**Kick-off: mobile filing cabinet**

Our desk customers keep asking for a small cabinet on wheels, one per workplace, that holds stationery and A4 hanging folders and locks. We sell desks in oak decor with white steel frames, and this should look like part of that set. Plan for 3,000 a year.

**Where it lives.** Indoors, on office floors, under a desk with 670 mm clear height, in a bay 480 mm wide. Depth is at most 600 mm including anything that sticks out. Some will stand beside the desk with a 30 kg printer on top. Knees and shins will hit it, so no sharp corners or raw edges outside.

**What it holds.** 20 kg of A4 hanging folders, whose hooks are 330 mm apart, and 12 kg of stationery kept apart from them. Drawers open at least 400 mm, with no more than 50 N of pull when full.

**Safety.** Whatever drawers people manage to open, full or empty, it must not fall over, even with 50 N pressing down on an open drawer's handle.

**Security.** One turn of one key secures everything. A locked drawer holds against a 200 N pull.

**Moving.** It rolls when loaded and stays put when parked. Empty mass is 25 kg at most, so that one fitter can handle it.

**Money.** Works cost is 120 euros, with no more than 25,000 euros of tooling for the whole product.

**Who makes it.** We are a general office furniture maker. We have panel saws, routers and edge banders, laser and turret cutting, press brakes, rolling, tube and wire bending, a small machine shop, the usual welding, and a powder line. Regular suppliers cover castings, mouldings, plating, springs, glass, upholstery and hardware.

Please come back with a layout, the main sums, and an honest list of what falls short.

---

## What the brief turns into

I work to 25 kg in the file drawer and 7.5 kg in each stationery drawer, a quarter over the brief. Lengths run back from the shell's front rim. Masses are estimates: 29 kg for the empty cabinet, 6 kg for the file drawer and 3 kg for a shallow one.

The governing cases are:
- a full drawer at full stroke with a hand on its handle
- a 200 N pull on a locked drawer
- a 30 kg printer on the top

## Stacking drawers under 670 mm

A file drawer needs a 281 mm front. Two of them plus a stationery drawer would pass 670 mm, so there is one, at the bottom. Above it go two shallow drawers with fronts of 128 and 123 mm. On 55 mm of castor height, the cabinet comes to 600 mm.

The file box is 330 mm wide, so folder hooks ride on its hemmed sides. Two loose rails can also sit 330 mm apart, to hang A4 folders the other way.

| Choice | Taken | Alternative | Why it loses |
|---|---|---|---|
| Stationery | Two shallow drawers | One deep drawer | (12 + 5) kg × 225 mm against 24 kg × 232 mm leaves about 35 N at the handle; 50 N is asked |
| File drawer tipping | Wheel under its front | More ballast | About 13 kg more at the back, with mass already tight |
| Runners | Ball slides | Plastic friction runners | 26 kg × 9.81 × 0.25 = 64 N; the limit is 50 N |
| Slide support | Inner frames | Slides riveted to the shell | Rivets show outside, and slide loads go into 0.8 mm sheet |
| Lock | One, in the top front | One per drawer | Three turns of a key instead of one |
| Fronts | Faced board | Steel with a printed film | Board comes in the same decor as the desks |

## Keeping it on its wheels

The front castors' wheels can swing back to 64 mm. With 20 kg in the open file drawer, 26 kg × 266 mm = 6.9 kg·m acts forward, against about 4.4 kg·m from the rest. It would tip. A 26 mm fifth wheel therefore travels with the file front, 1 mm off the floor. At full stroke its axle is 427 mm in front of the rim, beyond the drawer's centre of mass at 202 mm.

When a shallow drawer is open, the same wheel, now at 23 mm, is the tipping line. With 7.5 kg aboard, 26 kg × 232 mm less 10.5 kg × 225 mm, over a 501 mm lever, allows about 70 N on the handle. That includes a 2.6 kg counterweight on the back. Without it, the figure falls to about 48 N, short of the 50 N asked.

Both shallow drawers full and open would leave only a light push in hand. A pivoted shuttle at the left front upright lets out one at a time. A 45° ramp on the middle drawer's strip lifts the shuttle by 7 mm, so that its upper nose stands about 6 mm into the path of the top drawer's strip. With the top drawer out, its strip holds the shuttle down and blocks the middle one. The shuttle turns on a sleeve, because a short slider could jam.

## A thin shell with two frames inside

Mass calls for a 0.8 mm shell: one wrap with 30 mm corner radii and hemmed rims. The loads go into two welded frames, each made of a base channel, two uprights and a top rail. The rear frame is the front one turned round, which saves parts and jigs.

The base channel is cut to 356.2 mm. This sets 13.1 mm beside the 330 mm box, or 12.9 mm once coated, which suits a 12.7 mm slide.

The printer's 300 N at the middle of one top rail gives 300 × 359 / 4 = 26.9 N·m. The lipped section, about 400 mm³, sees 67 MPa; DC01 may yield from 140 MPa. A plain angle 20 mm deep would see about 225 MPa.

## One key, three drawers

Half a turn swings an eccentric pin through 12 mm, which lifts a bar 10.5 mm after 1.5 mm of play. Three lugs then stand in front of spring catches on the drawers, with 7.5 mm of overlap. The pin stops at dead centre, so the bar cannot turn it back.

A 200 N pull bends a lug by 200 × 8.6 / 12.5 mm³ = 138 MPa; S355 yields at 355 MPa. A lower drawer shut after locking springs past its lug and latches.

## Making 3,000 without press tools

The tooling limit rules out dies for this many sheet parts. They are laser cut and folded, with flanges about 14 mm wide where they are spot welded. Tooling money goes to two small moulds and a forming tool.

| Pieces | Material | Process and what it asks |
|---|---|---|
| Shell | DC01, 0.8 mm | Cut, rolled, hemmed after the frames and back are in; one corner radius |
| Base, drawer boxes | DC01, 0.8 mm | Cut, folded and hemmed as needed; corner reliefs |
| Back; hanging rails | DC01, 1 mm | Cut, folded; the rails' top edges curled |
| Uprights, top rails, bar brackets | DC01, 1.2 mm | Cut, folded; one inside radius |
| Fork | DC01, 2 mm | Cut, ears folded, cheeks formed over a mandrel |
| Base channels; counterweight | S235, 1.2; 2.5 mm | Cut; channels folded |
| Castor plates, lock bar | S355, 2.5 mm | Cut, folded at 4 mm radius; bar zinc plated |
| Catches | Spring steel, 0.8 mm | Cut from hard strip, one shallow bend |
| Handles | S235 rod, 10 mm | Two bends; ends drilled and tapped |
| Fronts | MDF, 18 mm, melamine-faced | Routed 2 mm small all round for the edge band |
| Fifth wheel, shuttle | PA6 | Moulded; draft, even walls |
| Cam strips | Acetal bar, 8 × 12 mm | Sawn with one mitre, drilled |
| Pen tray | HIPS | Formed from hot sheet |

White steel parts are powder coated after any welding. The cut edges that stay open underneath, on shell, base and fork, are deburred and rounded to about 0.3 mm while the sheet is still flat.

**Bought:** 450 mm full-extension slides rated 35 kg, for a full file drawer of 31 kg; four 50 mm twin-wheel castors rated 50 kg, the front pair braked; lock and keys, edge band, weld nuts, sleeves, bumpers and fasteners.

## Order of assembly

1. Weld both frames in a jig, with castor plates and nuts; the front one also takes the brackets. Weld the counterweight to the back.
2. Slide frames and the two middle top rails into the shell, weld them, then the base and back. Hem the rims and coat.
3. Fit the lock bar, then slides, bumpers and castors.
4. Build the drawers. Oversize holes let each front shift about 1.2 mm each way to set its gaps.
5. Push in the file and middle drawers, rivet in the shuttle, then push in the top drawer.
6. For delivery, lift the slides' release levers, take the file drawer out again and pack it in its own carton, with a note to refit it before the other drawers are filled.

## Check against the brief

| Target | Verdict |
|---|---|
| 670 high, 480 wide, 600 deep | Met: 600; 422 with both brake pedals turned sideways; 533 over handles |
| A4 folders 20 kg, stationery 12 kg | Met on slide rating: 25 kg and 2 × 7.5 kg |
| Opens 400 mm | Met: 450 mm |
| 50 N pull | To be tested; rests on the slides |
| No tipping with 50 N on a handle | Not yet shown for every load: about 70 N with the load centred in a shallow drawer, but only about 55 N with all of it in the front half, on estimated masses. Weigh the parts and redo the sum, then tip-test it loaded that way; if it falls short, the counterweight must grow |
| One key; 200 N pull | One key: met with the top drawer shut, as all three lugs then overlap their catches by 7.5 mm. Pull: to be tested on catches and guides |
| 30 kg on top | To be tested: 67 MPa in the rail is fine, but the panel is not worked out, and on an uneven floor two castors rated 50 kg can carry 49.5 kg each, or more with the printer off centre |
| No sharp corners or raw edges | Met: radiused corners, hemmed rims, banded fronts. The cut edges of shell, base and fork underneath are deburred and rounded before they are coated, as feet and lifting hands reach them |
| Rolls loaded, stays parked | To be tested; pedals reach 16 mm in front of the rim |
| Matches the desks | Met: oak decor, white steel |
| 25 kg empty | **Missed: about 29 kg.** Counterweight and stiff top are part of it. The file drawer is packed separately, which leaves 29 − 6 = 23 kg to lift but takes a second carton; as it brings the fifth wheel, it must go in before the others are filled. Can the buyer accept 29 kg once assembled? |
| 120 euros, 25,000 euros tooling | Not costed; shared frame parts and folded sheet serve it. Parts, labour, the two moulds and the forming tool must be priced before release |

Weak spots. The buyer must say whether the rocking and the proud drawer will do; if not, the fifth wheel must be lowered to touch the floor, and the lock must change:
- With a full shallow drawer open and the castors swung back, the rear castors lift at about 40 N on the handle, and the cabinet rocks onto the fifth wheel.
- On an uneven floor two diagonal castors could carry about 45 kg each, too much for a 40 kg rating. All four are rated 50 kg, as my working loads give (29 + 40 + 30) / 2 = 49.5 kg; they may cost more. With so little to spare, weigh the load on two diagonal castors, the printer off centre, before ordering them.
- If the key is turned while the top drawer is open, that drawer stands proud until the key is turned back.
- The hanging rails go in with little room to spare; try them coated.
- Handle screws clamp MDF, so they are set lightly, with thread glue.
- Foolscap folders do not fit.

The model below can't be released until the buyer has accepted 29 kg. Failing that, 4 kg must come out without the cabinet tipping any sooner, and the model has no such lighter build.

design.py (build123d, millimetres) builds the pieces and their assembly, and ends with product, the parts list, where each made piece names the folder of its shop programs. Part 1 of 2:

FILE: design.py
"""Three-drawer mobile filing pedestal. The shell's front rim lies on y = 0, the floor on z = 0."""
from math import cos, degrees, radians, sin, tan

from build123d import *


# Sheet metal, thicknesses
THIN, RAIL_T, FRAME_T, THICK, HEAVY = 0.8, 1, 1.2, 2, 2.5  # panels and catches; hanging rails; frame; fork; lock bar, castor plates and counterweight
BACK_T = 1
THIN_R, THICK_R = 1, 1.5  # inside bend radii of mild steel, to 1 mm sheet and above
HEAVY_R, SPRING_R = 4, 4  # and of S355 and spring steel
HEM_R, HEM = 0.5, 6
LAP = 14  # spot-welded flanges
RELIEF = 1

# Shell
WIDTH, DEPTH, HEIGHT, CORNER_R = 400, 500, 600, 30
CASTOR_H = 55  # floor to shell
SHELL_H = HEIGHT - CASTOR_H
WALL_X, FLOOR_Z = WIDTH / 2 - THIN, CASTOR_H + THIN  # inside faces
BASE_GAP = 160  # between the wrap's ends
BACK_Y, BACK_LAP = 484, 14.5  # the back's inner face and its flanges
WEIGHT_W, WEIGHT_H = 320, 420  # 2.6 kg on the back hold the cabinet down when a full shallow drawer is out

# Fronts; lists run top, middle, file
FRONT_T, FRONT_INSET, FRONT_GAP = 18, 4.5, 2
BAND_T, BAND_JOINT, BAND_SEAM = 2, 12, 0.2  # edge band; its joint, from a square corner; the joint's width
FRONT_W, FRONT_R = WIDTH - 2 * FRONT_INSET, CORNER_R - FRONT_INSET
TOP_H, MIDDLE_H = 128, 123
FILE_H = SHELL_H - 2 * FRONT_INSET - 2 * FRONT_GAP - TOP_H - MIDDLE_H
FRONT_H = [TOP_H, MIDDLE_H, FILE_H]
FRONT_Z = [HEIGHT - FRONT_INSET - TOP_H, HEIGHT - FRONT_INSET - TOP_H - FRONT_GAP - MIDDLE_H, CASTOR_H + FRONT_INSET]
HANDLE_D, HANDLE_PITCH, HANDLE_OUT, HANDLE_R = 10, 128, 28, 13
HANDLE_UP = [60, 60, 214]  # above the front's lower edge
HANDLE_SCREW_D, HANDLE_SCREW_L, HANDLE_HOLE = 4, 25, 4.5  # M4, set with thread glue
HANDLE_TAP_D, HANDLE_TAP_L, HANDLE_DRILL_L = 3.3, 8, 11
SCREW_D, SCREW_L, SCREW_HOLE, SCREW_PILOT, SCREW_PILOT_L = 3.5, 16, 4, 2.5, 14.5  # ST3.5 pan heads
ADJUST_HOLE = 6.5  # in the inner fronts, under washers: a front shifts 1.2 each way to set its gaps
FRONT_SCREW_X, FRONT_SCREW_EDGE = 135, 18

# Drawer boxes
BOX_W, BOX_L, FILE_BOX_H = 330, 460, 248  # the hooks of A4 hanging folders, 330 apart, ride on the hems
SHALLOW_BOX_H = 74
BOX_H = [SHALLOW_BOX_H, SHALLOW_BOX_H, FILE_BOX_H]
BOX_UP = [8.5, 8.5, 14.5]  # floor above the front's lower edge
BOX_Z = [z + up for z, up in zip(FRONT_Z, BOX_UP)]
BOX_IN = BOX_W - 2 * THIN
WINDOW_W, WINDOW_UP, WINDOW_DOWN = 250, [10, 10, 50], 10  # lightens the inner fronts: above the floor, below the handle's screws
SLOT_Y, SLOT_W, SLOT_H, SLOT_DOWN = [80, 120, 140, 160, 185, 200], 2, 20, 8  # y from the front's face
A4_SLOT_Y = SLOT_Y[0] + BOX_W  # with the first slot, it sets the two rails to A4 folders
SIDE_HOLES = [(93, 196, 4), (66, 208, 4), (79, 93, 2.5), (62, 93, 2.5)]  # spare fixing holes: y, height, diameter
PULLED, MIDDLE_PULLED = [0, 0, 264], [0, 0, 149]  # how far the drawers and their middle rails stand out

# Hanging rails
RAIL_Y = SLOT_Y[2:4]
RAIL_H, RAIL_LIP, RAIL_LIP_L, RAIL_CURL_R, RAIL_CURL = 40, 7, 306, 2, 8
RAIL_HOLE, RAIL_HOLE_X, RAIL_HOLE_DOWN = 6, 144, 9
RAIL_GAP = 3.5  # to each drawer side: lifted and slid aside by this, a rail has one end free and swings out
TAB_H, TAB_OUT, TAB_HOOK, TAB_PLAY = 17, 2, 2, 0.5

# Ball-bearing slide 35 x 450 with the stock slide's holes, in a heavier gauge as the full file drawer weighs 31 kg
SLIDE_H, SLIDE_MH, SLIDE_DH, SLIDE_L, SLIDE_DEEP, SLIDE_T = 35, 28, 21, 450, 12.7, 1.2
SLIDE_ROOM = SLIDE_DEEP + 0.4  # bare side space: coated, it lies in the middle of the 12.7 to 13.2 that the slide takes up
SLIDE_BALL, SLIDE_BALL_Z, SLIDE_HOLE = 3.2, 7.6, 4.5
SLIDE_CX, SLIDE_DX = [37, 229, 421], [35, 225, 415]  # fixing holes of cabinet and drawer rail, from the front end
SLIDE_FIXED = SLIDE_CX[::2]  # the two that lie on uprights
SLIDE_WINDOW, SLIDE_PORTS = (30, 10), [(104, 11), (121, 8)]  # in the middle rail; from the front end, diameter
SLIDE_SPARE, SLIDE_RIVET_HOLE = [58, 82], 4.2  # in the drawer rail: spare holes; fixing holes, punched for the rivets
STAGE, SLIDE_STOP, CAGE_L = SLIDE_L / 2, 3, 198  # travel of each of the two stages; stops and ball cages
SLIDE_Y = 22
SLIDE_UP = [36, 36, 175]  # above the drawer's floor
SLIDE_Z = [z + up for z, up in zip(BOX_Z, SLIDE_UP)]
RIVET_D, RIVET_HOLE = 4, 4.3  # blind rivets; the holes close to 4.1 with the coat

# Two frames, each of a base channel, two uprights and a top rail; the cut lengths of channel and rail set the slides' span
BUMPER_D, BUMPER_H = 10, 3
FRAME_Y = FRONT_T + BUMPER_H  # front face of sill and uprights
FRAME_MID = SLIDE_Y + sum(SLIDE_FIXED) / 2  # the rear frame is the front one turned about this
FRAME_W, FOOT_LEG, FOOT_LAP = 48, 11, 4  # uprights and base channels from front to rear; the uprights' feet
UPRIGHT_X = BOX_W / 2 + SLIDE_ROOM
UPRIGHT_D = WALL_X - UPRIGHT_X
UPRIGHT_Z = (CASTOR_H + CORNER_R, 550)  # from where the side is straight
SILL_H, SILL_W, SILL_L = 12, 19, 2 * UPRIGHT_X
TOP_RAIL_Y = [FRAME_Y + 4, 171]  # in each frame, and two more between them under the top
TOP_RAIL_H, TOP_LEG_H, TOP_LIP, TOP_LIP_L, TOP_LIP_DOWN = 20, 70, 10, 290, 26
PLATE_L, PLATE_W, PLATE_H = 60, 24, 34  # castor plates
NUT_AF, NUT_H, NUT_PILOT, NUT_PILOT_H = 14, 6.5, 10.5, 0.9  # DIN 929 M8 weld nut

# Twin-wheel castors 50, the front pair braked
CASTOR_X, CASTOR_Y = 141, 54
CASTOR_D, CASTOR_W, CASTOR_WHEEL_W, CASTOR_TRAIL = 50, 42, 14, 10
CASTOR_AXLE = Location((0, CASTOR_TRAIL, CASTOR_D / 2 - CASTOR_H), (0, 90, 0))
CASTOR_BODY_W = CASTOR_W - 2 * CASTOR_WHEEL_W - 1
PEDAL_L, PEDAL_T, PEDAL_UP = 60, 5, 5  # from the axle; swung forward, the pedal stands 16 out from under the cabinet
STEM_D, STEM_L, STEM_HOLE, COLLAR_AF, COLLAR_H, PIVOT_L, AXLE_D = 8, 15, 9, 13, 4, 18, 6  # M8 x 15 stem

# Spacer sleeves carry the fifth wheel, and under ISO 7093 M4 washers they guide lock bar and shuttle
SLEEVE_D, SLEEVE_L, WASHER_D, WASHER_T = 8, 3, 12, 1
PLAY = 0.3
GUIDE_PLAY = (SLEEVE_L - HEAVY) / 2

# Fifth wheel
WHEEL_D, WHEEL_W, WHEEL_Y, WHEEL_CLEAR = 26, 13, 23, 1
WHEEL_Z = WHEEL_CLEAR + WHEEL_D / 2
WHEEL_WALL, WHEEL_WEB, WHEEL_BORE, DRAFT = 2.2, 1.6, SLEEVE_D + PLAY, 1
FORK_W, FORK_Y, FORK_D, FORK_WEB_Z, FORK_EYE_R = 18, 0.5, 19.5, 31, 8
FIN_Y, EAR_SPAN, EAR_Z = 7, 50, (53, 115)  # the cheeks rise into the front's back, where their ears lie flush
EAR_SCREWS = [(-18, 31), (18, 31)]  # x, and height above the drawer's floor
RECESSES = [(EAR_SPAN + 2, THICK), (FORK_W + 2 * THICK, FRONT_T - FIN_Y + 0.5)]  # for ears and cheeks: width, depth
RECESS_H, RECESS_R = 62, 5

# Pedestal lock: barrel M19 x 1 with flats 16 apart; the key gives half a turn
LOCK_X, LOCK_Z = 165, 568
LOCK_D, LOCK_FLAT, LOCK_L, LOCK_HEAD, LOCK_HEAD_H, LOCK_PLUG, LOCK_FACE = 19, 16, 24, 25, 4, 12, 14
LOCK_NUT_AF, LOCK_NUT_H, LOCK_PLAY = 22, 3, 0.2
CRANK_T, THROW, PIN_D, PIN_L = 3, 6, 4, 13  # the plug's drive pin
KEY_W, KEY_L, KEY_T, KEY_BOW = 7.5, 16, 2, 22  # the two keys are packed in the pen tray

# Lock bar
PIN_CLEAR, OVERRUN = 1.5, 1.5  # from the resting pin to the bar's ledge; from the locked bar to its upper stop
LIFT = 2 * THROW - PIN_CLEAR
BAR_TRAVEL = LIFT + OVERRUN
LUG_X, LUG_Y, LUG_H, LUG_CLEAR = BOX_W / 2 + 4, FRAME_Y + FRAME_W + 3, 12, 3  # the middle lug hangs 16 above the file drawer's hems, clear of the folders' hooks
BAR_X, BAR_Y, BAR_W, BAR_FOOT = UPRIGHT_X + 2.5, LUG_Y + 9, 30, 128
LEDGE_SLOT = PIN_D + 2 * PIN_CLEAR
LEDGE_X, LEDGE_Y, LEDGE_Z, LEDGE_H = 150, 30, LOCK_Z - THROW - LEDGE_SLOT / 2 - 4, 24
BRACKET_X, BRACKET_Z, BRACKET_H, BRACKET_LAP = BAR_X + HEAVY + GUIDE_PLAY, [150, 450], 64, 13
BAR_GUIDE_Y = BAR_Y + BAR_W / 2

# Catches: spring leaves under the right slides
CATCH_H, CATCH_FREE, CATCH_ROOT, CATCH_ANGLE, CATCH_GAP = 14, 50, 30, 9, 2
CATCH_UP = [up - SLIDE_H / 2 - 2 - CATCH_H / 2 for up in SLIDE_UP]
CATCH_Z = [z + up for z, up in zip(BOX_Z, CATCH_UP)]
CATCH_Y = LUG_Y + HEAVY + CATCH_GAP + CATCH_FREE * cos(radians(CATCH_ANGLE))  # of the bend
CATCH_RIVETS = [9, 22]  # behind the bend

CAM_W, CAM_H, CAM_ANGLE, CAM_RISE, CAM_CLEAR = 8, 12, 45, 7, 1.5
CAM_RAMP = CAM_H / tan(radians(CAM_ANGLE))
CAM_Y, CAM_END, CAM_RIVET_Y = 30, BACK_Y - 2, [60, 255, 450]  # at full stroke the strip still lies at the shuttle's nose
CAM_UP = [SLIDE_UP[0] + s * (SLIDE_H / 2 + 2 + CAM_H / 2) for s in (-1, 1)]  # below the top drawer's slide, above the middle one's
SHUTTLE_T, SHUTTLE_W, NOSE_R, NOSE_H, TAIL = 2.5, 10, 4, 10, 9
SHUTTLE_Z, SHUTTLE_GUIDE_Y, SHUTTLE_SWING = 441, 50, 7.5  # it rocks on a sleeve at BAR_GUIDE_Y; a second one, in a slot, limits the swing

# Pen tray
TRAY_W, TRAY_D, TRAY_H, TRAY_T, TRAY_Y = 337, 110, 22, 1.5, 100
TRAY_POCKETS, TRAY_POCKET_D, TRAY_R, TRAY_DRAFT = [(-136, 54), (0, 204), (136, 54)], 94, 12, 8  # middle, length

SIDES = (-1, 1)
CASTORS = [(s * CASTOR_X, y) for y in (CASTOR_Y, 2 * FRAME_MID - CASTOR_Y) for s in SIDES]
LOW = (Align.CENTER, Align.CENTER, Align.MIN)
HIGH = (Align.CENTER, Align.CENTER, Align.MAX)
UP = (Align.CENTER, Align.MIN)
HANGING = (Align.CENTER, Align.MAX)


def facing(point, way):
    """Place whose z axis points the given way."""
    return Plane(point, z_dir=way).location


def folded(t, r, *points):
    """Section of sheet t thick whose middle runs through the points, bent square at the inside radius r."""
    at, *corners, last = map(Vector, points)
    with BuildSketch() as section:
        with BuildLine():
            for corner, onward in zip(corners, corners[1:] + [last]):
                start, end = (corner + (p - corner).normalized() * (r + t / 2) for p in (at, onward))
                Line(at, start)
                TangentArc(start, end, tangent=corner - at)
                at = end
            Line(at, last)
        trace(line_width=t)
    return section.sketch


def hemmed(t, r, leg, length):
    """Section of sheet that rises along the y axis from -length, and at y = 0 turns back on its +x side."""
    middle, start = r + t / 2, -r - t
    with BuildSketch() as section:
        with BuildLine():
            Line((0, -length), (0, start))
            CenterArc((middle, start), middle, 180, -180)
            Line((2 * middle, start), (2 * middle, -leg))
        trace(line_width=t)
    return section.sketch


def wrap_corners():
    """Of the sheet that makes top, sides and the outer parts of the underside, along its middle."""
    x, low, high = (WIDTH - THIN) / 2, THIN / 2, SHELL_H - THIN / 2
    return (-BASE_GAP / 2, low), (-x, low), (-x, high), (x, high), (x, low), (BASE_GAP / 2, low)


def make_shell():
    # Both rims are hemmed, unbroken round the corners; the rear hem closes over the back's flanges
    with BuildPart() as shell:
        with BuildLine(Plane.XZ) as wrap:
            FilletPolyline(*wrap_corners(), radius=CORNER_R - THIN / 2)
        with BuildSketch(Plane((-BASE_GAP / 2, DEPTH / 2, THIN / 2), x_dir=(0, 0, 1), z_dir=(1, 0, 0))):
            with Locations((0, DEPTH / 2)):
                add(hemmed(THIN, HEM_R, HEM, DEPTH / 2))
            mirror(about=Plane.XZ)
        sweep(path=wrap.line)
        with Locations(*CASTORS):
            Hole(STEM_HOLE / 2, 2 * THIN)
    return shell.part


def make_base():
    # Closes the underside from the sill back, which leaves room for the fifth wheel's fork
    with BuildPart() as base:
        with BuildSketch():
            RectangleRounded(BASE_GAP + 2 * LAP, DEPTH - FRAME_Y, 3, align=UP)
        extrude(amount=-THIN)
    return base.part


def make_back():
    # Its flanges face the rear, where a short gun reaches their spot welds
    w, h = WIDTH - 2 * THIN, SHELL_H - 2 * THIN
    straight = 2 * (CORNER_R + RELIEF)
    with BuildPart() as back:
        with BuildSketch():
            RectangleRounded(w - 2 * PLAY, h - 2 * PLAY, CORNER_R - THIN - PLAY)
            with GridLocations(w, 0, 2, 1):
                Rectangle(2 * (THIN_R + BACK_T + RELIEF), h - straight + 2 * RELIEF, mode=Mode.SUBTRACT)
            with GridLocations(0, h, 1, 2):
                Rectangle(w - straight + 2 * RELIEF, 2 * (THIN_R + BACK_T + RELIEF), mode=Mode.SUBTRACT)
        extrude(amount=BACK_T)
        for plane, across, along in ((Plane.XZ, w, h), (Plane.YZ, h, w)):
            u = (across - BACK_T) / 2
            with BuildSketch(plane):
                add(folded(BACK_T, THIN_R, (-u, BACK_LAP), (-u, BACK_T / 2), (u, BACK_T / 2), (u, BACK_LAP)))
            extrude(amount=(along - straight) / 2, both=True)
    return back.part


def make_counterweight():
    with BuildPart() as weight:
        with BuildSketch():
            RectangleRounded(WEIGHT_W, WEIGHT_H, 5)
        extrude(amount=-HEAVY)
    return weight.part


def make_top_rail():
    # Lipped beam that carries the top; its legs go round the shell's curves to flanges on the sides, and gauge the uprights' webs
    m, notch = FRAME_T / 2, 2 * FRAME_T + THICK_R
    curve, u, leg = CORNER_R - THIN, WALL_X - m, UPRIGHT_X + FRAME_T
    with BuildPart() as rail:
        with BuildSketch(Plane.XZ):
            with Locations((0, -PLAY)):
                Rectangle(2 * (WALL_X - PLAY), TOP_LEG_H - PLAY, align=HANGING)
            fillet(vertices().group_by(Axis.Y)[-1], curve - PLAY)
            with Locations((0, -TOP_RAIL_H)):
                RectangleRounded(2 * leg, TOP_LEG_H, TOP_RAIL_H / 2, align=HANGING, mode=Mode.SUBTRACT)
            Rectangle(2 * (WALL_X - curve), notch, align=HANGING, mode=Mode.SUBTRACT)
            with Locations(*[(s * WALL_X, -curve) for s in SIDES]):
                Rectangle(2 * notch, TOP_LEG_H, align=HANGING, mode=Mode.SUBTRACT)
        extrude(amount=-FRAME_T)
        with BuildSketch(Plane.YZ):
            add(folded(FRAME_T, THICK_R, (m, -TOP_RAIL_H), (m, -m), (LAP, -m)))
        extrude(amount=WALL_X - curve - FRAME_T, both=True)
        with BuildSketch(Plane.YZ):
            add(folded(FRAME_T, THICK_R, (m, -TOP_RAIL_H), (m, m - TOP_LIP_DOWN), (TOP_LIP, m - TOP_LIP_DOWN)))
        extrude(amount=TOP_LIP_L / 2, both=True)
        with BuildSketch(Plane.XY.offset(-TOP_LEG_H)):
            add(folded(FRAME_T, THICK_R, (leg, m), (u, m), (u, LAP)))
            mirror(about=Plane.YZ)
        extrude(amount=TOP_LEG_H - curve - FRAME_T)
    return rail.part


def make_base_channel():
    """The sill, and behind it a trough for the castor plates."""
    m, flat = FRAME_T / 2, WIDTH / 2 - CORNER_R
    with BuildPart() as channel:
        with BuildSketch(Plane.YZ):
            add(folded(FRAME_T, THICK_R, (m, 0), (m, SILL_H - m), (SILL_W - m, SILL_H - m), (SILL_W - m, m), (FRAME_W - m, m), (FRAME_W - m, SILL_H)))
        extrude(amount=SILL_L / 2, both=True)
        with Locations(*[(s * (flat + SILL_H), 0, 0) for s in SIDES]):  # clears the shell's corners
            Box(2 * SILL_H, 3 * FRAME_W, FRAME_T + THICK_R + PLAY, align=LOW, mode=Mode.SUBTRACT)
        with Locations(*[(s * CASTOR_X, CASTOR_Y - FRAME_Y, FRAME_T) for s in SIDES]):
            Hole(STEM_HOLE / 2)
    return channel.part


def make_castor_plate():
    """Backs a castor's nut, and turns up to lead its load into the upright; z is the castor's stem."""
    m, web = HEAVY / 2, UPRIGHT_X - CASTOR_X
    with BuildPart() as plate:
        with BuildSketch(Plane.XZ):
            add(folded(HEAVY, HEAVY_R, (web - PLATE_L, m), (web - m, m), (web - m, PLATE_H)))
        extrude(amount=PLATE_W / 2, both=True)
        Hole(NUT_PILOT / 2)
    return plate.part


def upright(hand):
    """Channel that carries the slides; its foot laps the base channel's end. The web's face is x = 0."""
    m, wall = FRAME_T / 2, hand * UPRIGHT_D
    web = (hand * m, m), (hand * m, FRAME_W - m)
    with BuildPart() as post:
        with BuildSketch(Plane.XY.offset(UPRIGHT_Z[0])):
            add(folded(FRAME_T, THICK_R, (wall, m), *web, (wall - hand * m, FRAME_W - m), (wall - hand * m, FRAME_W + LAP)))
        extrude(amount=UPRIGHT_Z[1] - UPRIGHT_Z[0])
        with BuildSketch(Plane.XY.offset(UPRIGHT_Z[0])):  # shorter legs clear the shell's corner
            add(folded(FRAME_T, THICK_R, (hand * FOOT_LEG, m), *web, (hand * FOOT_LEG, FRAME_W - m)))
        extrude(amount=FLOOR_Z + SILL_H - FOOT_LAP - UPRIGHT_Z[0])
        with BuildSketch(Plane.YZ):
            with Locations(*[(SLIDE_Y + SLIDE_CX[0] - FRAME_Y, z) for z in SLIDE_Z]):
                Circle(RIVET_HOLE / 2)
            if hand < 0:
                with Locations((SHUTTLE_GUIDE_Y - FRAME_Y, SHUTTLE_Z)):
                    Circle(RIVET_HOLE / 2)
        extrude(amount=hand * FRAME_T, mode=Mode.SUBTRACT)
    return post.part


def make_right_upright():
    return upright(1)


def make_left_upright():
    return upright(-1)


def drawer_body(drawer):
    """Floor and both sides, hemmed outward; y = 0 is the face of the drawer's front."""
    x, h = (BOX_W - THIN) / 2, BOX_H[drawer]
    with BuildPart() as body:
        with BuildSketch(Plane.XZ.offset(-FRONT_T)):
            with Locations((x, h)):
                add(hemmed(THIN, HEM_R, HEM, h / 2))
            mirror(about=Plane.YZ)
            add(folded(THIN, THIN_R, (-x, h / 2), (-x, THIN / 2), (x, THIN / 2), (x, h / 2)))
        extrude(amount=-BOX_L)
        with BuildSketch(Plane.YZ):
            with Locations(*[(SLIDE_Y + y, SLIDE_UP[drawer]) for y in SLIDE_DX]):
                Circle(RIVET_HOLE / 2)
            if drawer == 2:
                with Locations(*[(y, h - SLOT_DOWN - SLOT_H / 2) for y in (*SLOT_Y, A4_SLOT_Y)]):
                    Rectangle(SLOT_W, SLOT_H)
                for y, z, d in SIDE_HOLES:
                    with Locations((y, z)):
                        Circle(d / 2)
        extrude(amount=BOX_W, both=True, mode=Mode.SUBTRACT)
        with Locations(*[facing((BOX_W / 2, CATCH_Y + y, CATCH_UP[drawer]), (1, 0, 0)) for y in CATCH_RIVETS]):
            Hole(RIVET_HOLE / 2, THIN)
        if drawer < 2:
            with Locations(*[facing((-BOX_W / 2, y, z), (-1, 0, 0)) for y in CAM_RIVET_Y for z in CAM_UP]):
                Hole(RIVET_HOLE / 2, THIN)
    return body.part


def make_file_body():
    return drawer_body(2)


def make_shallow_body():
    return drawer_body(0)


def front_screws(drawer):
    """Where the four screws pass through the inner front: x, and height above the drawer's floor."""
    return [(s * FRONT_SCREW_X, z) for s in SIDES for z in (FRONT_SCREW_EDGE, BOX_H[drawer] - FRONT_SCREW_EDGE)]


def handle_screws(drawer):
    return [(s * HANDLE_PITCH / 2, HANDLE_UP[drawer] - BOX_UP[drawer]) for s in SIDES]

def screw_holes(drawer):
    return front_screws(drawer) + (EAR_SCREWS if drawer == 2 else [])

def drawer_end(drawer, is_front):
    """End wall with three flanges that face into the box: the inner front is pierced, the back is hemmed."""
    x, h, m = (BOX_IN - THIN) / 2, BOX_H[drawer], THIN / 2
    corner, handle = THIN_R + THIN + RELIEF, HANDLE_UP[drawer] - BOX_UP[drawer]
    top = h if is_front else h - HEM - RELIEF
    with BuildPart() as end:
        with BuildSketch(Plane.XY.offset(THIN + corner)):
            add(folded(THIN, THIN_R, (-x, LAP), (-x, m), (x, m), (x, LAP)))
        extrude(amount=top - THIN - corner)
        with BuildSketch(Plane.YZ):
            add(folded(THIN, THIN_R, (LAP, THIN + m), (m, THIN + m), (m, h / 2)))
            if not is_front:
                with Locations((m, h)):
                    add(hemmed(THIN, HEM_R, HEM, h / 2))
        extrude(amount=BOX_IN / 2 - corner, both=True)
        if is_front:
            with BuildSketch(Plane.XZ):
                with Locations(*screw_holes(drawer), *handle_screws(drawer)):
                    Circle(ADJUST_HOLE / 2)
                with Locations((0, WINDOW_UP[drawer])):
                    RectangleRounded(WINDOW_W, handle - WINDOW_DOWN - WINDOW_UP[drawer], 5, align=UP)
            extrude(amount=-THIN, mode=Mode.SUBTRACT)
    return end.part


def make_file_inner_front():
    return drawer_end(2, True)


def make_file_back():
    return drawer_end(2, False)


def make_shallow_inner_front():
    return drawer_end(0, True)


def make_shallow_back():
    return drawer_end(0, False)


def front_outline(drawer, inset):
    with BuildSketch() as outline:
        with Locations((0, FRONT_H[drawer] / 2)):
            Rectangle(FRONT_W - 2 * inset, FRONT_H[drawer] - 2 * inset)
        low, high = outline.vertices().group_by(Axis.Y)
        if drawer != 1:
            fillet(low if drawer else high, FRONT_R - inset)
    return outline.sketch


def fork_seat():
    with BuildPart() as seat:
        for width, depth in RECESSES:
            with BuildSketch(Plane.XZ.offset(-FRONT_T)):
                RectangleRounded(width, 2 * RECESS_H, RECESS_R)
            extrude(amount=depth)
    return seat.part


def lock_hole():
    """The barrel's size and flats, with play."""
    with BuildSketch() as hole:
        with Locations((LOCK_X, LOCK_Z - FRONT_Z[0])):
            Circle((LOCK_D + LOCK_PLAY) / 2)
            Rectangle(LOCK_FLAT + LOCK_PLAY, 2 * LOCK_D, mode=Mode.INTERSECT)
    return hole.sketch


def front(drawer):
    """Melamine-faced board, cut smaller all round by its edge band."""
    with BuildPart() as board:
        with BuildSketch(Plane.XZ):
            add(front_outline(drawer, BAND_T))
        extrude(amount=-FRONT_T)
        with BuildSketch(Plane.XZ):
            with Locations((0, HANDLE_UP[drawer])), GridLocations(HANDLE_PITCH, 0, 2, 1):
                Circle(HANDLE_HOLE / 2)
            if drawer == 0:
                add(lock_hole())
        extrude(amount=-FRONT_T, mode=Mode.SUBTRACT)
        with Locations(*[Plane((x, FRONT_T, z + BOX_UP[drawer]), z_dir=(0, 1, 0)) for x, z in screw_holes(drawer)]):
            Hole(SCREW_PILOT / 2, SCREW_PILOT_L)
        if drawer == 2:
            add(fork_seat(), mode=Mode.SUBTRACT)
    return board.part


def make_top_front():
    return front(0)


def make_middle_front():
    return front(1)


def make_file_front():
    return front(2)


def make_handle():
    x = HANDLE_PITCH / 2
    with BuildPart() as handle:
        with BuildLine() as bow:
            FilletPolyline((-x, 0), (-x, -HANDLE_OUT), (x, -HANDLE_OUT), (x, 0), radius=HANDLE_R)
        with BuildSketch(Plane.XZ), Locations((-x, 0)):
            Circle(HANDLE_D / 2)
        sweep(path=bow.line)
        with Locations(*[Plane((s * x, 0, 0), z_dir=(0, 1, 0)) for s in SIDES]):
            CounterBoreHole(HANDLE_TAP_D / 2, HANDLE_SCREW_D / 2, HANDLE_TAP_L, HANDLE_DRILL_L)  # tapped M4
    return handle.part


def make_hanging_rail():
    """Curled on top for the folders' hooks; z = 0 is its top, y = 0 the middle of its web."""
    shoulder, seat = BOX_IN / 2 - RAIL_GAP, -SLOT_DOWN - SLOT_H
    throat, tip, hook = BOX_W / 2 + TAB_PLAY, BOX_W / 2 + TAB_OUT, seat - TAB_HOOK
    ledge, foot = hook + TAB_H, RAIL_T / 2 - RAIL_H
    with BuildPart() as rail:
        with BuildSketch(Plane.YZ):
            add(hemmed(RAIL_T, RAIL_CURL_R, RAIL_CURL, -seat))
        extrude(amount=shoulder, both=True)
        with BuildSketch(Plane.YZ):
            add(folded(RAIL_T, THIN_R, (0, seat), (0, foot), (-RAIL_LIP, foot)))
        extrude(amount=RAIL_LIP_L / 2, both=True)
        with BuildSketch(Plane.XZ):  # the tabs pass the slots with 3 to spare, and hook over their lower edges
            Polygon((shoulder, seat), (throat, seat), (throat, hook), (tip, hook), (tip, ledge), (shoulder, ledge), align=None)
            mirror(about=Plane.YZ)
        extrude(amount=RAIL_T / 2, both=True)
        with BuildSketch(Plane.XZ), Locations((0, -RAIL_HOLE_DOWN)), GridLocations(2 * RAIL_HOLE_X, 0, 2, 1):
            Circle(RAIL_HOLE / 2)
        extrude(amount=RAIL_T / 2, both=True, mode=Mode.SUBTRACT)
    return rail.part


def make_fork():
    """Carries the fifth wheel under the file front; z = 0 is the floor, y = 0 the front's face."""
    x, axle, ear = (FORK_W - THICK) / 2, WHEEL_Z, FRONT_T - THICK / 2
    bend, rear = THICK + THICK_R, FORK_Y + FORK_D
    start, root = FORK_Y + bend + RELIEF, FRONT_T - bend - RELIEF
    web = (-x, FORK_Y + THICK / 2), (x, FORK_Y + THICK / 2)
    with BuildPart() as fork:
        for cheek, low, high in ((rear, FORK_WEB_Z, EAR_Z[0] - THICK), (root, EAR_Z[0] - THICK, EAR_Z[0])):  # the second is the ears' relief
            with BuildSketch(Plane.XY.offset(low)):
                add(folded(THICK, THICK_R, (-x, cheek), *web, (x, cheek)))
            extrude(amount=high - low)
        with BuildSketch(Plane.XY.offset(EAR_Z[0])):
            add(folded(THICK, THICK_R, (-EAR_SPAN / 2, ear), (-x, ear), *web, (x, ear), (EAR_SPAN / 2, ear)))
        extrude(amount=EAR_Z[1] - EAR_Z[0])
        with Locations((0, 0, FRONT_Z[2])):  # the shoulder that bears under the front
            Box(EAR_SPAN, 2 * FIN_Y, EAR_Z[1], align=LOW, mode=Mode.SUBTRACT)
        with BuildSketch(Plane.YZ.offset(x), Plane.YZ.offset(-x)):  # cheeks, swept back to the axle
            with BuildLine():
                eye = CenterArc((WHEEL_Y, axle), FORK_EYE_R, 55, -180)
                neck = TangentArc(eye @ 0, (rear, FORK_WEB_Z), tangent=-(eye % 0))
                belly = TangentArc(eye @ 1, (start, FORK_WEB_Z), tangent=eye % 1)
                Line(neck @ 1, belly @ 1)
            make_face()
            with Locations((WHEEL_Y, axle)):
                Circle(RIVET_HOLE / 2, mode=Mode.SUBTRACT)
        extrude(amount=THICK / 2, both=True)
        with Locations(*[Plane((u, FRONT_T, BOX_Z[2] + z), z_dir=(0, 1, 0)) for u, z in EAR_SCREWS]):
            Hole(SCREW_HOLE / 2, THICK)
    return fork.part


def make_fifth_wheel():
    with BuildPart() as wheel:
        with BuildSketch():
            Circle(WHEEL_D / 2)
            Circle(WHEEL_BORE / 2, mode=Mode.SUBTRACT)
        extrude(amount=WHEEL_W / 2)
        rim = wheel.faces().filter_by(GeomType.CYLINDER).sort_by(SortBy.AREA)[-1]
        draft(rim, Plane.XY, DRAFT)
        fillet(wheel.faces().sort_by(Axis.Z)[-1].outer_wire().edges(), 1)
        with BuildSketch(Plane.XY.offset(WHEEL_W / 2)):  # cored out between rim and hub
            Circle(WHEEL_D / 2 - WHEEL_WALL)
            Circle(WHEEL_BORE / 2 + WHEEL_WALL, mode=Mode.SUBTRACT)
        extrude(amount=(WHEEL_WEB - WHEEL_W) / 2, taper=DRAFT, mode=Mode.SUBTRACT)
        fillet(wheel.faces().filter_by(Plane.XY).sort_by(Axis.Z)[1].edges(), WHEEL_WEB / 3)
        mirror(about=Plane.XY)
    return wheel.part


def make_lock_bar():
    """Strip with a lug for each drawer; its arm reaches forward to a slotted ledge, which the lock's pin drives up and down. Its inner face is x = 0."""
    m = HEAVY / 2
    with BuildPart() as bar:
        with BuildSketch(Plane.YZ):
            with Locations((BAR_GUIDE_Y, BAR_FOOT)):
                Rectangle(BAR_W, LEDGE_Z + LEDGE_H - BAR_FOOT, align=UP)
            with Locations(*[(BAR_GUIDE_Y, z - BAR_TRAVEL / 2) for z in BRACKET_Z]):  # at rest the slots hang on their sleeves; their lower ends are the upper stop
                SlotOverall(SLEEVE_D + BAR_TRAVEL, SLEEVE_D + 2 * PLAY, rotation=90, mode=Mode.SUBTRACT)
        extrude(amount=HEAVY)
        with BuildSketch(Plane.XY.offset(LEDGE_Z)):
            add(folded(HEAVY, HEAVY_R, (m, BAR_Y), (m, LEDGE_Y + m), (LEDGE_X - BAR_X, LEDGE_Y + m)))
        extrude(amount=LEDGE_H)
        with BuildSketch(Plane.XZ.offset(-LEDGE_Y)), Locations((LOCK_X - THROW / 2 - BAR_X, LOCK_Z - THROW)):
            SlotCenterToCenter(THROW + PIN_CLEAR, LEDGE_SLOT)
        extrude(amount=-HEAVY, mode=Mode.SUBTRACT)
        with BuildSketch(*[Plane.XY.offset(z - CATCH_H / 2 - LUG_CLEAR) for z in CATCH_Z]):  # a pulled catch is trapped inside its lug's bend
            add(folded(HEAVY, HEAVY_R, (m, BAR_Y), (m, LUG_Y + m), (LUG_X - BAR_X, LUG_Y + m)))
        extrude(amount=-LUG_H)
    return bar.part


def make_bar_bracket():
    """Angle on the rear of a front upright; the lock bar or the shuttle lies on its face x = 0."""
    m, guide = FRAME_T / 2, BAR_GUIDE_Y - FRAME_Y - FRAME_W
    with BuildPart() as bracket:
        with BuildSketch():
            add(folded(FRAME_T, THICK_R, (BRACKET_LAP, m), (m, m), (m, guide + BAR_W / 2)))
        extrude(amount=BRACKET_H / 2, both=True)
        with BuildSketch(Plane.YZ), Locations((guide, 0)):
            Circle(RIVET_HOLE / 2)
        extrude(amount=FRAME_T, mode=Mode.SUBTRACT)
    return bracket.part


def make_catch():
    """Its tip butts on the raised lug; a drawer that is shut after locking presses it flat, and it snaps out behind the lug."""
    m, angle = THIN / 2, radians(CATCH_ANGLE)
    with BuildPart() as catch:
        with BuildSketch():
            with BuildLine():
                FilletPolyline((m, CATCH_ROOT), (m, 0), (m + CATCH_FREE * sin(angle), -CATCH_FREE * cos(angle)), radius=SPRING_R + m)
            trace(line_width=THIN)
        extrude(amount=CATCH_H / 2, both=True)
        with Locations(*[facing((THIN, y, 0), (1, 0, 0)) for y in CATCH_RIVETS]):
            Hole(RIVET_HOLE / 2, THIN)
    return catch.part


def make_cam_strip():
    """Plastic bar on the outside of a shallow drawer; a ramp at its front leads to the track, its +z face."""
    with BuildPart() as strip:
        with BuildSketch(Plane.YZ):
            Polygon((CAM_Y, -CAM_H / 2), (CAM_END, -CAM_H / 2), (CAM_END, CAM_H / 2), (CAM_Y + CAM_RAMP, CAM_H / 2), align=None)
            with Locations(*[(y, 0) for y in CAM_RIVET_Y]):
                Circle(RIVET_HOLE / 2, mode=Mode.SUBTRACT)
        extrude(amount=CAM_W / 2, both=True)
    return strip.part


def make_shuttle():
    """Lifted by the middle drawer's strip, it stands in the way of the top one's; under the top one's strip it can't rise. z is its pivot."""
    front, arm = FRONT_T + 2 + NOSE_R - BAR_GUIDE_Y, BAR_GUIDE_Y - SHUTTLE_GUIDE_Y
    low = BOX_Z[1] + CAM_UP[1] + CAM_H / 2 - CAM_RISE + NOSE_R - SHUTTLE_Z  # centres of the two noses
    high = BOX_Z[0] + CAM_UP[0] - CAM_H / 2 - CAM_CLEAR - NOSE_R - SHUTTLE_Z
    nose, spare = front + CAM_RISE, degrees(PLAY / arm)  # the lower nose's front slope leads a refitted drawer in
    corners = [(front, high), (front, low + CAM_RISE), (nose, low), (nose + NOSE_H, low + NOSE_H), (TAIL, -TAIL), (TAIL, TAIL), (front + NOSE_H, high - NOSE_H)]
    with BuildPart() as shuttle:
        for level, grow, way, mode in ((0, NOSE_R, 1, Mode.ADD), (SHUTTLE_T, NOSE_R - SHUTTLE_T, -1, Mode.SUBTRACT)):  # a shallow tray
            with BuildSketch(Plane.XY.offset(level)):
                Polygon(*corners, align=None)
                fillet(vertices().filter_by_position(Axis.X, nose + 1, 0), 2 * NOSE_R)  # the noses' roots
                offset(amount=grow)
            extrude(amount=SHUTTLE_W - level, taper=way * DRAFT, mode=mode)
        fillet(shuttle.faces().filter_by(Plane.XY).sort_by(Axis.Z)[1].edges(), SHUTTLE_T / 3)
        with BuildSketch():
            Circle((SLEEVE_D + PLAY) / 2)
            with BuildLine(mode=Mode.PRIVATE):
                swing = CenterArc((0, 0), arm, 180 + spare, SHUTTLE_SWING - 2 * spare)
            SlotArc(swing, SLEEVE_D + 2 * PLAY)
        extrude(amount=SHUTTLE_T, mode=Mode.SUBTRACT)
    return shuttle.part


def tray_pockets(wall):
    """The three pockets, hanging from z = 0, made smaller all round by wall."""
    with BuildPart() as pockets:
        with BuildSketch():
            for x, length in TRAY_POCKETS:
                with Locations((x, 0)):
                    RectangleRounded(length - 2 * wall, TRAY_POCKET_D - 2 * wall, TRAY_R - wall)
        extrude(amount=wall - TRAY_H, taper=TRAY_DRAFT)
        fillet(pockets.edges().group_by(Axis.Z)[0], TRAY_R / 2 - wall)
    return pockets.part


def make_pen_tray():
    with BuildPart() as tray:
        Box(TRAY_W, TRAY_D, TRAY_T, align=LOW)
        add(tray_pockets(0))
        hollow = tray_pockets(TRAY_T)
        add(hollow, mode=Mode.SUBTRACT)
        extrude(hollow.faces().group_by(Axis.Z)[-1], TRAY_T, mode=Mode.SUBTRACT)
    return tray.part


# Bought parts

def make_band(drawer):
    """Edge band as the bander leaves it: glued round the board, mitred at the square corners, trimmed flush and rounded."""
    with BuildPart() as band:
        with BuildSketch(Plane.XZ):
            add(front_outline(drawer, 0))
        extrude(amount=-FRONT_T)
        fillet(band.faces().sort_by(Axis.Y)[0].edges(), BAND_T)
        with BuildSketch(Plane.XZ):
            add(front_outline(drawer, BAND_T))
            with Locations((-FRONT_W / 2, FRONT_H[drawer] - BAND_JOINT if drawer else BAND_JOINT)):
                Rectangle(4 * BAND_T, BAND_SEAM)
        extrude(amount=-FRONT_T, mode=Mode.SUBTRACT)
        if drawer == 2:
            add(fork_seat(), mode=Mode.SUBTRACT)
    return band.part


def slide_member(height, web, lip, turned, back, front):
    low = min(web, lip)
    with BuildPart() as rail:
        with BuildSketch(Plane.YZ.offset(back)):
            with Locations((0, low)):
                Rectangle(height, abs(lip - web), align=UP)
            with Locations((0, low + (SLIDE_T if web < lip else -SLIDE_T))):
                Rectangle(height - 2 * SLIDE_T - 2 * turned, abs(lip - web), align=UP, mode=Mode.SUBTRACT)
            with Locations((0, (web + lip) / 2)):
                Rectangle(height - 2 * SLIDE_T, abs(lip - web) - 2 * SLIDE_T, mode=Mode.SUBTRACT)
        extrude(amount=front - back)
        fillet(rail.edges().filter_by(Axis.X).group_by(Axis.Z)[0 if web < lip else -1], SLIDE_T)
    return rail.part


def ball_rows(x, outer, inner):
    return [Location((x, s * (outer + inner - 2 * SLIDE_T) / 4, SLIDE_BALL_Z), (0, 90, 0)) for s in SIDES]


def make_cabinet_rail():
    with BuildPart() as rail:
        add(slide_member(SLIDE_H, 0, SLIDE_DEEP - 1.8, 1.5, -SLIDE_L, 0))
        with Locations(*ball_rows(-SLIDE_L / 2, SLIDE_H, SLIDE_MH)):
            Cylinder(SLIDE_BALL / 2 + 0.05, SLIDE_L + 1, mode=Mode.SUBTRACT)
        with Locations((SLIDE_STOP / 2 - SLIDE_L, 0, 0)):
            Box(SLIDE_STOP, SLIDE_H / 3, SLIDE_DEEP - 3, align=LOW)  # stops the middle rail going in
        with Locations(*[(-2.5 * SLIDE_STOP, s * (SLIDE_H - SLIDE_STOP) / 2, SLIDE_BALL_Z) for s in SIDES]):
            Box(SLIDE_STOP, SLIDE_STOP, SLIDE_STOP)  # stop its ball cage coming out
        with Locations(*[(-x, 0, SLIDE_T) for x in SLIDE_CX]):
            Hole(SLIDE_HOLE / 2)
    return rail.part


def make_middle_rail():
    web, cage = 3.4, STAGE + 3 * SLIDE_STOP + CAGE_L / 2
    with BuildPart() as rail:
        add(slide_member(SLIDE_MH, web, SLIDE_DEEP - 1.4, 1.5, SLIDE_STOP - SLIDE_L, -1))
        with BuildSketch():
            with Locations(*[(-x - 2, 0) for x in SLIDE_CX]):
                SlotOverall(*SLIDE_WINDOW)
            for x, d in SLIDE_PORTS:
                with Locations((-x, 0)):
                    Circle(d / 2)
            with Locations((-10, 0)):
                SlotOverall(SLIDE_DH - 2, 6, rotation=90)  # seat of the catch that ends the drawer's stroke until its lever is lifted
        extrude(amount=SLIDE_DEEP, mode=Mode.SUBTRACT)
        with Locations((1.5 * SLIDE_STOP - SLIDE_L, 0, web)):
            Box(SLIDE_STOP, SLIDE_H / 3, SLIDE_ROOM - web - SLIDE_T / 2, align=LOW)  # stops the drawer rail going in
        with Locations(*ball_rows(-cage, SLIDE_H, SLIDE_MH), *ball_rows(cage - SLIDE_L, SLIDE_MH, SLIDE_DH)):
            Cylinder(SLIDE_BALL / 2, CAGE_L)
    return rail.part


def make_drawer_rail():
    """Floated out on its balls to fill the side space."""
    with BuildPart() as rail:
        add(slide_member(SLIDE_DH, SLIDE_ROOM, SLIDE_ROOM - 7.5, 0, 2 * SLIDE_STOP - SLIDE_L, 0))
        with Locations(*ball_rows(-SLIDE_L / 2, SLIDE_MH, SLIDE_DH)):
            Cylinder(SLIDE_BALL / 2 + 0.05, SLIDE_L + 1, mode=Mode.SUBTRACT)
        with Locations(*[(-x, 0, SLIDE_ROOM) for x in SLIDE_DX + SLIDE_SPARE]):
            Hole(SLIDE_RIVET_HOLE / 2)
    return rail.part


def make_castor_stem():
    with BuildPart() as stem:
        Cylinder(STEM_D / 2, STEM_L, align=LOW)
        chamfer(stem.edges().sort_by(Axis.Z)[-1], 1)
        with BuildSketch():
            RegularPolygon(COLLAR_AF / 2, 6, major_radius=False)
        extrude(amount=-COLLAR_H)
        Cylinder(STEM_D / 2, COLLAR_H + PIVOT_L, align=HIGH)
    return stem.part


def make_castor_body(braked):
    with BuildPart() as body:
        with Locations(CASTOR_AXLE):
            Cylinder(CASTOR_D / 2 - 3, CASTOR_BODY_W)
        if braked:
            with BuildSketch(Plane.XY.offset(CASTOR_AXLE.position.Z + PEDAL_UP)), Locations((0, CASTOR_TRAIL)):
                RectangleRounded(CASTOR_BODY_W - 1, PEDAL_L, 3, align=UP)
            extrude(amount=PEDAL_T)
        with Locations((0, 0, -COLLAR_H - 0.1)):
            Cylinder(CASTOR_BODY_W / 2 - 0.2, 2 * PIVOT_L, align=HIGH)
            Hole(STEM_D / 2 + 0.1, PIVOT_L)
        with Locations(CASTOR_AXLE):
            Hole(AXLE_D / 2 + 0.1)
    return body.part


def make_castor_wheels():
    with BuildPart() as wheels:
        with Locations(CASTOR_AXLE):
            with Locations(*[(0, 0, s * (CASTOR_W - CASTOR_WHEEL_W) / 2) for s in SIDES]):
                Cylinder(CASTOR_D / 2, CASTOR_WHEEL_W)
            fillet(wheels.edges().filter_by(GeomType.CIRCLE), 2)
            Cylinder(AXLE_D / 2, CASTOR_W - CASTOR_WHEEL_W)
    return wheels.part

def make_lock_barrel():
    with BuildPart() as barrel:
        Cylinder(LOCK_D / 2, LOCK_L, align=HIGH)
        Box(LOCK_FLAT, LOCK_D, 2 * LOCK_L, mode=Mode.INTERSECT)
        for d, h in ((LOCK_HEAD, LOCK_HEAD_H / 2), (LOCK_D, LOCK_HEAD_H)):  # stepped bezel
            Cylinder(d / 2, h, align=LOW)
            fillet(barrel.edges().group_by(Axis.Z)[-1], 1.2)
        with Locations((0, 0, LOCK_HEAD_H)):
            CounterBoreHole(LOCK_PLUG / 2 + 0.05, LOCK_FACE / 2 + 0.2, LOCK_HEAD_H / 2)
    return barrel.part


def make_lock_plug():
    with BuildPart() as plug:
        with Locations((0, 0, LOCK_HEAD_H)):
            Cylinder(LOCK_PLUG / 2, LOCK_HEAD_H + LOCK_L + LOCK_PLAY, align=HIGH)
            Cylinder(LOCK_FACE / 2, LOCK_HEAD_H / 2, align=HIGH)
            Box(KEY_T + PLAY, KEY_W + PLAY, KEY_L + PLAY, align=HIGH, mode=Mode.SUBTRACT)
        with Locations((0, 0, -LOCK_L - LOCK_PLAY)):
            Cylinder(LOCK_FLAT / 2, CRANK_T, align=HIGH)
            with Locations((0, -THROW, -CRANK_T)):
                Cylinder(PIN_D / 2, PIN_L, align=HIGH)
        chamfer(plug.edges().sort_by(Axis.Z)[0], 1.2)  # leads the pin into the slot of the lock bar's ledge
    return plug.part


def make_key():
    with BuildPart() as key:
        with BuildSketch():
            Circle(KEY_BOW / 2)
            Rectangle(KEY_BOW / 2 + KEY_L + 2, KEY_W, align=(Align.MIN, Align.CENTER))
            with Locations((-KEY_BOW / 4, 0)):
                Circle(2.5, mode=Mode.SUBTRACT)
            with Locations((KEY_BOW, KEY_W / 2)), GridLocations(3, 0, 4, 1):
                RegularPolygon(1.2, 4, mode=Mode.SUBTRACT)
        extrude(amount=KEY_T)
    return key.part


def make_nut(af, h, bore, pilot=0):
    with BuildPart() as nut:
        with BuildSketch():
            RegularPolygon(af / 2, 6, major_radius=False)
        extrude(amount=h)
        if pilot:
            Cylinder(pilot / 2, NUT_PILOT_H, align=HIGH)
        Hole(bore / 2)
    return nut.part


def make_pan_screw(d, length, head, head_h, point):
    with BuildPart() as screw:
        Cylinder(head / 2, head_h, align=LOW)
        fillet(screw.edges().sort_by(Axis.Z)[-1], head_h / 2)
        with Locations((0, 0, head_h)), PolarLocations(0, 2, angular_range=180):
            Box(head / 2, d / 5, head_h, mode=Mode.SUBTRACT)  # cross recess
        Cylinder(d / 2, length - point, align=HIGH)
        with Locations((0, 0, -length)):
            Cone(d / 2 - point / 2, d / 2, point, align=LOW)
    return screw.part


def make_blind_rivet(grip):
    head, rim, crown, bulb, bore = 8.4, 0.59, 1.7, 5.8, 2.45 / 2
    with BuildPart() as rivet:
        with BuildSketch(Plane.XZ):
            with BuildLine():
                Polyline((head / 2, rim), (head / 2, 0), (RIVET_D / 2, 0), (RIVET_D / 2, -grip))
                Spline((RIVET_D / 2, -grip), (bulb / 2, -grip - 0.4 * RIVET_D), (0.54 * RIVET_D, -grip - RIVET_D), tangents=((1, 0), (-0.2, -1)))  # the set end
                Polyline((0.54 * RIVET_D, -grip - RIVET_D), (bore, -grip - RIVET_D), (bore, crown))
                ThreePointArc((bore, crown), (0.32 * head, rim + 0.72 * (crown - rim)), (head / 2, rim))
            make_face()
        revolve(axis=Axis.Z)
    return rivet.part


def make_axle():
    with BuildPart() as axle:
        with Locations((0, 0, -1.4)):
            Sphere(3.8)
        split(bisect_by=Plane.XY)  # round head
        Cylinder(RIVET_D / 2, FORK_W / 2, align=HIGH)
        mirror(about=Plane.XY.offset(-FORK_W / 2))
    return axle.part


def make_ring(d, length):
    with BuildPart() as ring:
        Cylinder(d / 2, length, align=LOW)
        Hole(RIVET_HOLE / 2)
    return ring.part


def make_bumper():
    with BuildPart() as bumper:
        Cone(BUMPER_D / 2 - 0.8, BUMPER_D / 2, BUMPER_H, align=HIGH)
    return bumper.part


def slide_places(pulled):
    return [Plane((s * UPRIGHT_X, SLIDE_Y - out, z), x_dir=(0, -1, 0), z_dir=(-s, 0, 0)).location for z, out in zip(SLIDE_Z, pulled) for s in SIDES]


def copies(name, *numbers):
    return [f"{name}-{n}" for n in numbers]


def share(name, drawer, count):
    """The copies that belong to one drawer, where each has so many."""
    return copies(name, *range(drawer * count + 1, (drawer + 1) * count + 1))


def put(names, way=None, travel=40):
    step = {"put": names if isinstance(names, list) else [names]}
    return {**step, "from": way, "travel": travel} if way else step


if __name__ == "__main__":
    X, Y, Z = (1, 0, 0), (0, 1, 0), (0, 0, 1)
    LEFT, OUT, DOWN = (-1, 0, 0), (0, -1, 0), (0, 0, -1)
    DRAWERS = range(3)
    ends = [Location(), Pos(0, 2 * FRAME_MID, 0) * Rot(0, 0, 180)]
    fronts = [Pos(0, -out, z) for out, z in zip(PULLED, FRONT_Z)]
    boxes = [Pos(0, -out, z) for out, z in zip(PULLED, BOX_Z)]
    lock = Pos(LOCK_X, 0, LOCK_Z) * Rot(90, 0, 0)
    axle = (0, WHEEL_Y - PULLED[2], WHEEL_Z)
    tray = Pos(0, TRAY_Y, BOX_Z[0] + SHALLOW_BOX_H)
    back = Pos(0, BACK_Y, CASTOR_H + SHELL_H / 2) * Rot(-90, 0, 0)
    box_end = Pos(0, FRONT_T + BOX_L, 0) * Rot(0, 0, 180)
    seats = [Pos(x, y, FLOOR_Z + FRAME_T) * Rot(0, 0, 0 if x > 0 else 180) for x, y in CASTORS]
    guides = [facing((BRACKET_X, BAR_GUIDE_Y, z), LEFT) for z in BRACKET_Z] + [facing((-UPRIGHT_X, y, SHUTTLE_Z), X) for y in (BAR_GUIDE_Y, SHUTTLE_GUIDE_Y)]
    brackets = [Pos(BRACKET_X, FRAME_Y + FRAME_W, z) for z in BRACKET_Z] + [Pos(-UPRIGHT_X, FRAME_Y + FRAME_W, SHUTTLE_Z) * Rot(0, 180, 0)]
    cams = [boxes[d] * Pos(-(BOX_W + CAM_W) / 2, 0, CAM_UP[d]) for d in range(2)]
    catches = [box * Pos(BOX_W / 2, CATCH_Y, up) for box, up in zip(boxes, CATCH_UP)]
    castors = [Pos(x, y, CASTOR_H) for x, y in CASTORS]

    def inside(d, holes, lift=WASHER_T):
        """Places on the inner front of a drawer."""
        return [boxes[d] * facing((x, FRONT_T + THIN + lift, z), Y) for x, z in holes]

    channel, top_rail, right_upright, left_upright = make_base_channel(), make_top_rail(), make_right_upright(), make_left_upright()
    body, inner_front, drawer_back = make_shallow_body(), make_shallow_inner_front(), make_shallow_back()
    handle, hanging_rail, catch = make_handle(), make_hanging_rail(), make_catch()
    castor_plate, bracket, cam_strip = make_castor_plate(), make_bar_bracket(), make_cam_strip()
    cabinet_rail, middle_rail, drawer_rail = make_cabinet_rail(), make_middle_rail(), make_drawer_rail()
    stem, castor_body, plain_body, castor_wheels = make_castor_stem(), make_castor_body(True), make_castor_body(False), make_castor_wheels()
    weld_nut, bumper, key = make_nut(NUT_AF, NUT_H, STEM_D, NUT_PILOT), make_bumper(), make_key()
    cabinet_rivet, drawer_rivet = make_blind_rivet(SLIDE_T + FRAME_T), make_blind_rivet(SLIDE_T + THIN)
    catch_rivet, cam_rivet = make_blind_rivet(2 * THIN), make_blind_rivet(CAM_W + THIN)
    sleeve, washer, guide_rivet = make_ring(SLEEVE_D, SLEEVE_L), make_ring(WASHER_D, WASHER_T), make_blind_rivet(WASHER_T + SLEEVE_L + FRAME_T)
    handle_screw, screw = make_pan_screw(HANDLE_SCREW_D, HANDLE_SCREW_L, 8, 3.1, 0.5), make_pan_screw(SCREW_D, SCREW_L, 6.6, 2.9, 2.8)

    assembly = Compound(children=[
        Pos(0, 0, CASTOR_H) * make_shell(),  # Shell-1
        Pos(0, FRAME_Y, CASTOR_H) * make_base(),  # Base-1
        back * make_back(),  # Back-1
        back * make_counterweight(),  # Counterweight-1
        *[end * Pos(0, y, HEIGHT - THIN) * top_rail for y in TOP_RAIL_Y for end in ends],  # Top rail
        *[end * Pos(0, FRAME_Y, FLOOR_Z) * channel for end in ends],  # Base channel
        *[end * Pos(UPRIGHT_X, FRAME_Y, 0) * right_upright for end in ends],  # Right upright
        *[end * Pos(-UPRIGHT_X, FRAME_Y, 0) * left_upright for end in ends],  # Left upright
        *[seat * castor_plate for seat in seats],  # Castor plate
        *[seat * Pos(0, 0, HEAVY) * weld_nut for seat in seats],  # Castor nut
        *[place * stem for place in castors[:2]],  # Castor stem
        *[place * castor_body for place in castors[:2]],  # Castor body
        *[place * castor_wheels for place in castors[:2]],  # Castor wheels
        *[place * stem for place in castors[2:]],  # Plain castor stem
        *[place * plain_body for place in castors[2:]],  # Plain castor body
        *[place * castor_wheels for place in castors[2:]],  # Plain castor wheels
        *[facing((s * (UPRIGHT_X + UPRIGHT_D / 2 + 1), FRAME_Y, z), Y) * bumper for z in SLIDE_Z for s in SIDES],  # Bumper
        *[place * cabinet_rail for place in slide_places([0, 0, 0])],  # Cabinet rail
        *[place * middle_rail for place in slide_places(MIDDLE_PULLED)],  # Middle rail
        *[place * drawer_rail for place in slide_places(PULLED)],  # Drawer rail
        *[place * Pos(-x, 0, SLIDE_T) * cabinet_rivet for place in slide_places([0, 0, 0]) for x in SLIDE_FIXED],  # Cabinet rivet
        *[place * Pos(-x, 0, SLIDE_ROOM + THIN) * drawer_rivet for place in slide_places(PULLED) for x in SLIDE_DX],  # Drawer rivet
        *[box * body for box in boxes[:2]],  # Shallow body
        *[box * Pos(0, FRONT_T, 0) * inner_front for box in boxes[:2]],  # Shallow inner front
        *[box * box_end * drawer_back for box in boxes[:2]],  # Shallow back
        boxes[2] * make_file_body(),  # File body-1
        boxes[2] * Pos(0, FRONT_T, 0) * make_file_inner_front(),  # File inner front-1
        boxes[2] * box_end * make_file_back(),  # File back-1
        *[boxes[2] * Pos(0, y, FILE_BOX_H) * hanging_rail for y in RAIL_Y],  # Hanging rail
        fronts[0] * make_top_front(),  # Top front-1
        fronts[1] * make_middle_front(),  # Middle front-1
        fronts[2] * make_file_front(),  # File front-1
        fronts[0] * make_band(0),  # Top band-1
        fronts[1] * make_band(1),  # Middle band-1
        fronts[2] * make_band(2),  # File band-1
        *[fronts[d] * Pos(0, 0, HANDLE_UP[d]) * handle for d in DRAWERS],  # Handle
        *[place * handle_screw for d in DRAWERS for place in inside(d, handle_screws(d))],  # Handle screw
        *[place * screw for d in DRAWERS for place in inside(d, front_screws(d))],  # Front screw
        *[place * washer for d in DRAWERS for place in inside(d, handle_screws(d) + screw_holes(d), 0)],  # Front washer
        Pos(0, -PULLED[2], 0) * make_fork(),  # Fork-1
        facing(axle, X) * make_fifth_wheel(),  # Fifth wheel-1
        facing(axle, X) * Pos(0, 0, THICK - FORK_W / 2) * make_ring(SLEEVE_D, FORK_W - 2 * THICK),  # Axle sleeve-1
        facing(axle, X) * Pos(0, 0, FORK_W / 2) * make_axle(),  # Axle-1
        *[place * screw for place in inside(2, EAR_SCREWS)],  # Fork screw
        lock * make_lock_barrel(),  # Lock barrel-1
        lock * make_lock_plug(),  # Lock plug-1
        lock * Pos(0, 0, -FRONT_T - LOCK_NUT_H) * make_nut(LOCK_NUT_AF, LOCK_NUT_H, LOCK_D),  # Lock nut-1
        Pos(BAR_X, 0, 0) * make_lock_bar(),  # Lock bar-1
        *[place * bracket for place in brackets],  # Bar bracket
        *[place * catch for place in catches],  # Catch
        *[place * facing((THIN, y, 0), X) * catch_rivet for place in catches for y in CATCH_RIVETS],  # Catch rivet
        Plane((GUIDE_PLAY - UPRIGHT_X, BAR_GUIDE_Y, SHUTTLE_Z), x_dir=Y, z_dir=X).location * make_shuttle(),  # Shuttle-1
        *[place * Rot(0, turn, 0) * cam_strip for place, turn in zip(cams, (180, 0))],  # Cam strip
        *[place * facing((-CAM_W / 2, y, 0), LEFT) * cam_rivet for place in cams for y in CAM_RIVET_Y],  # Cam rivet
        *[place * sleeve for place in guides],  # Guide sleeve
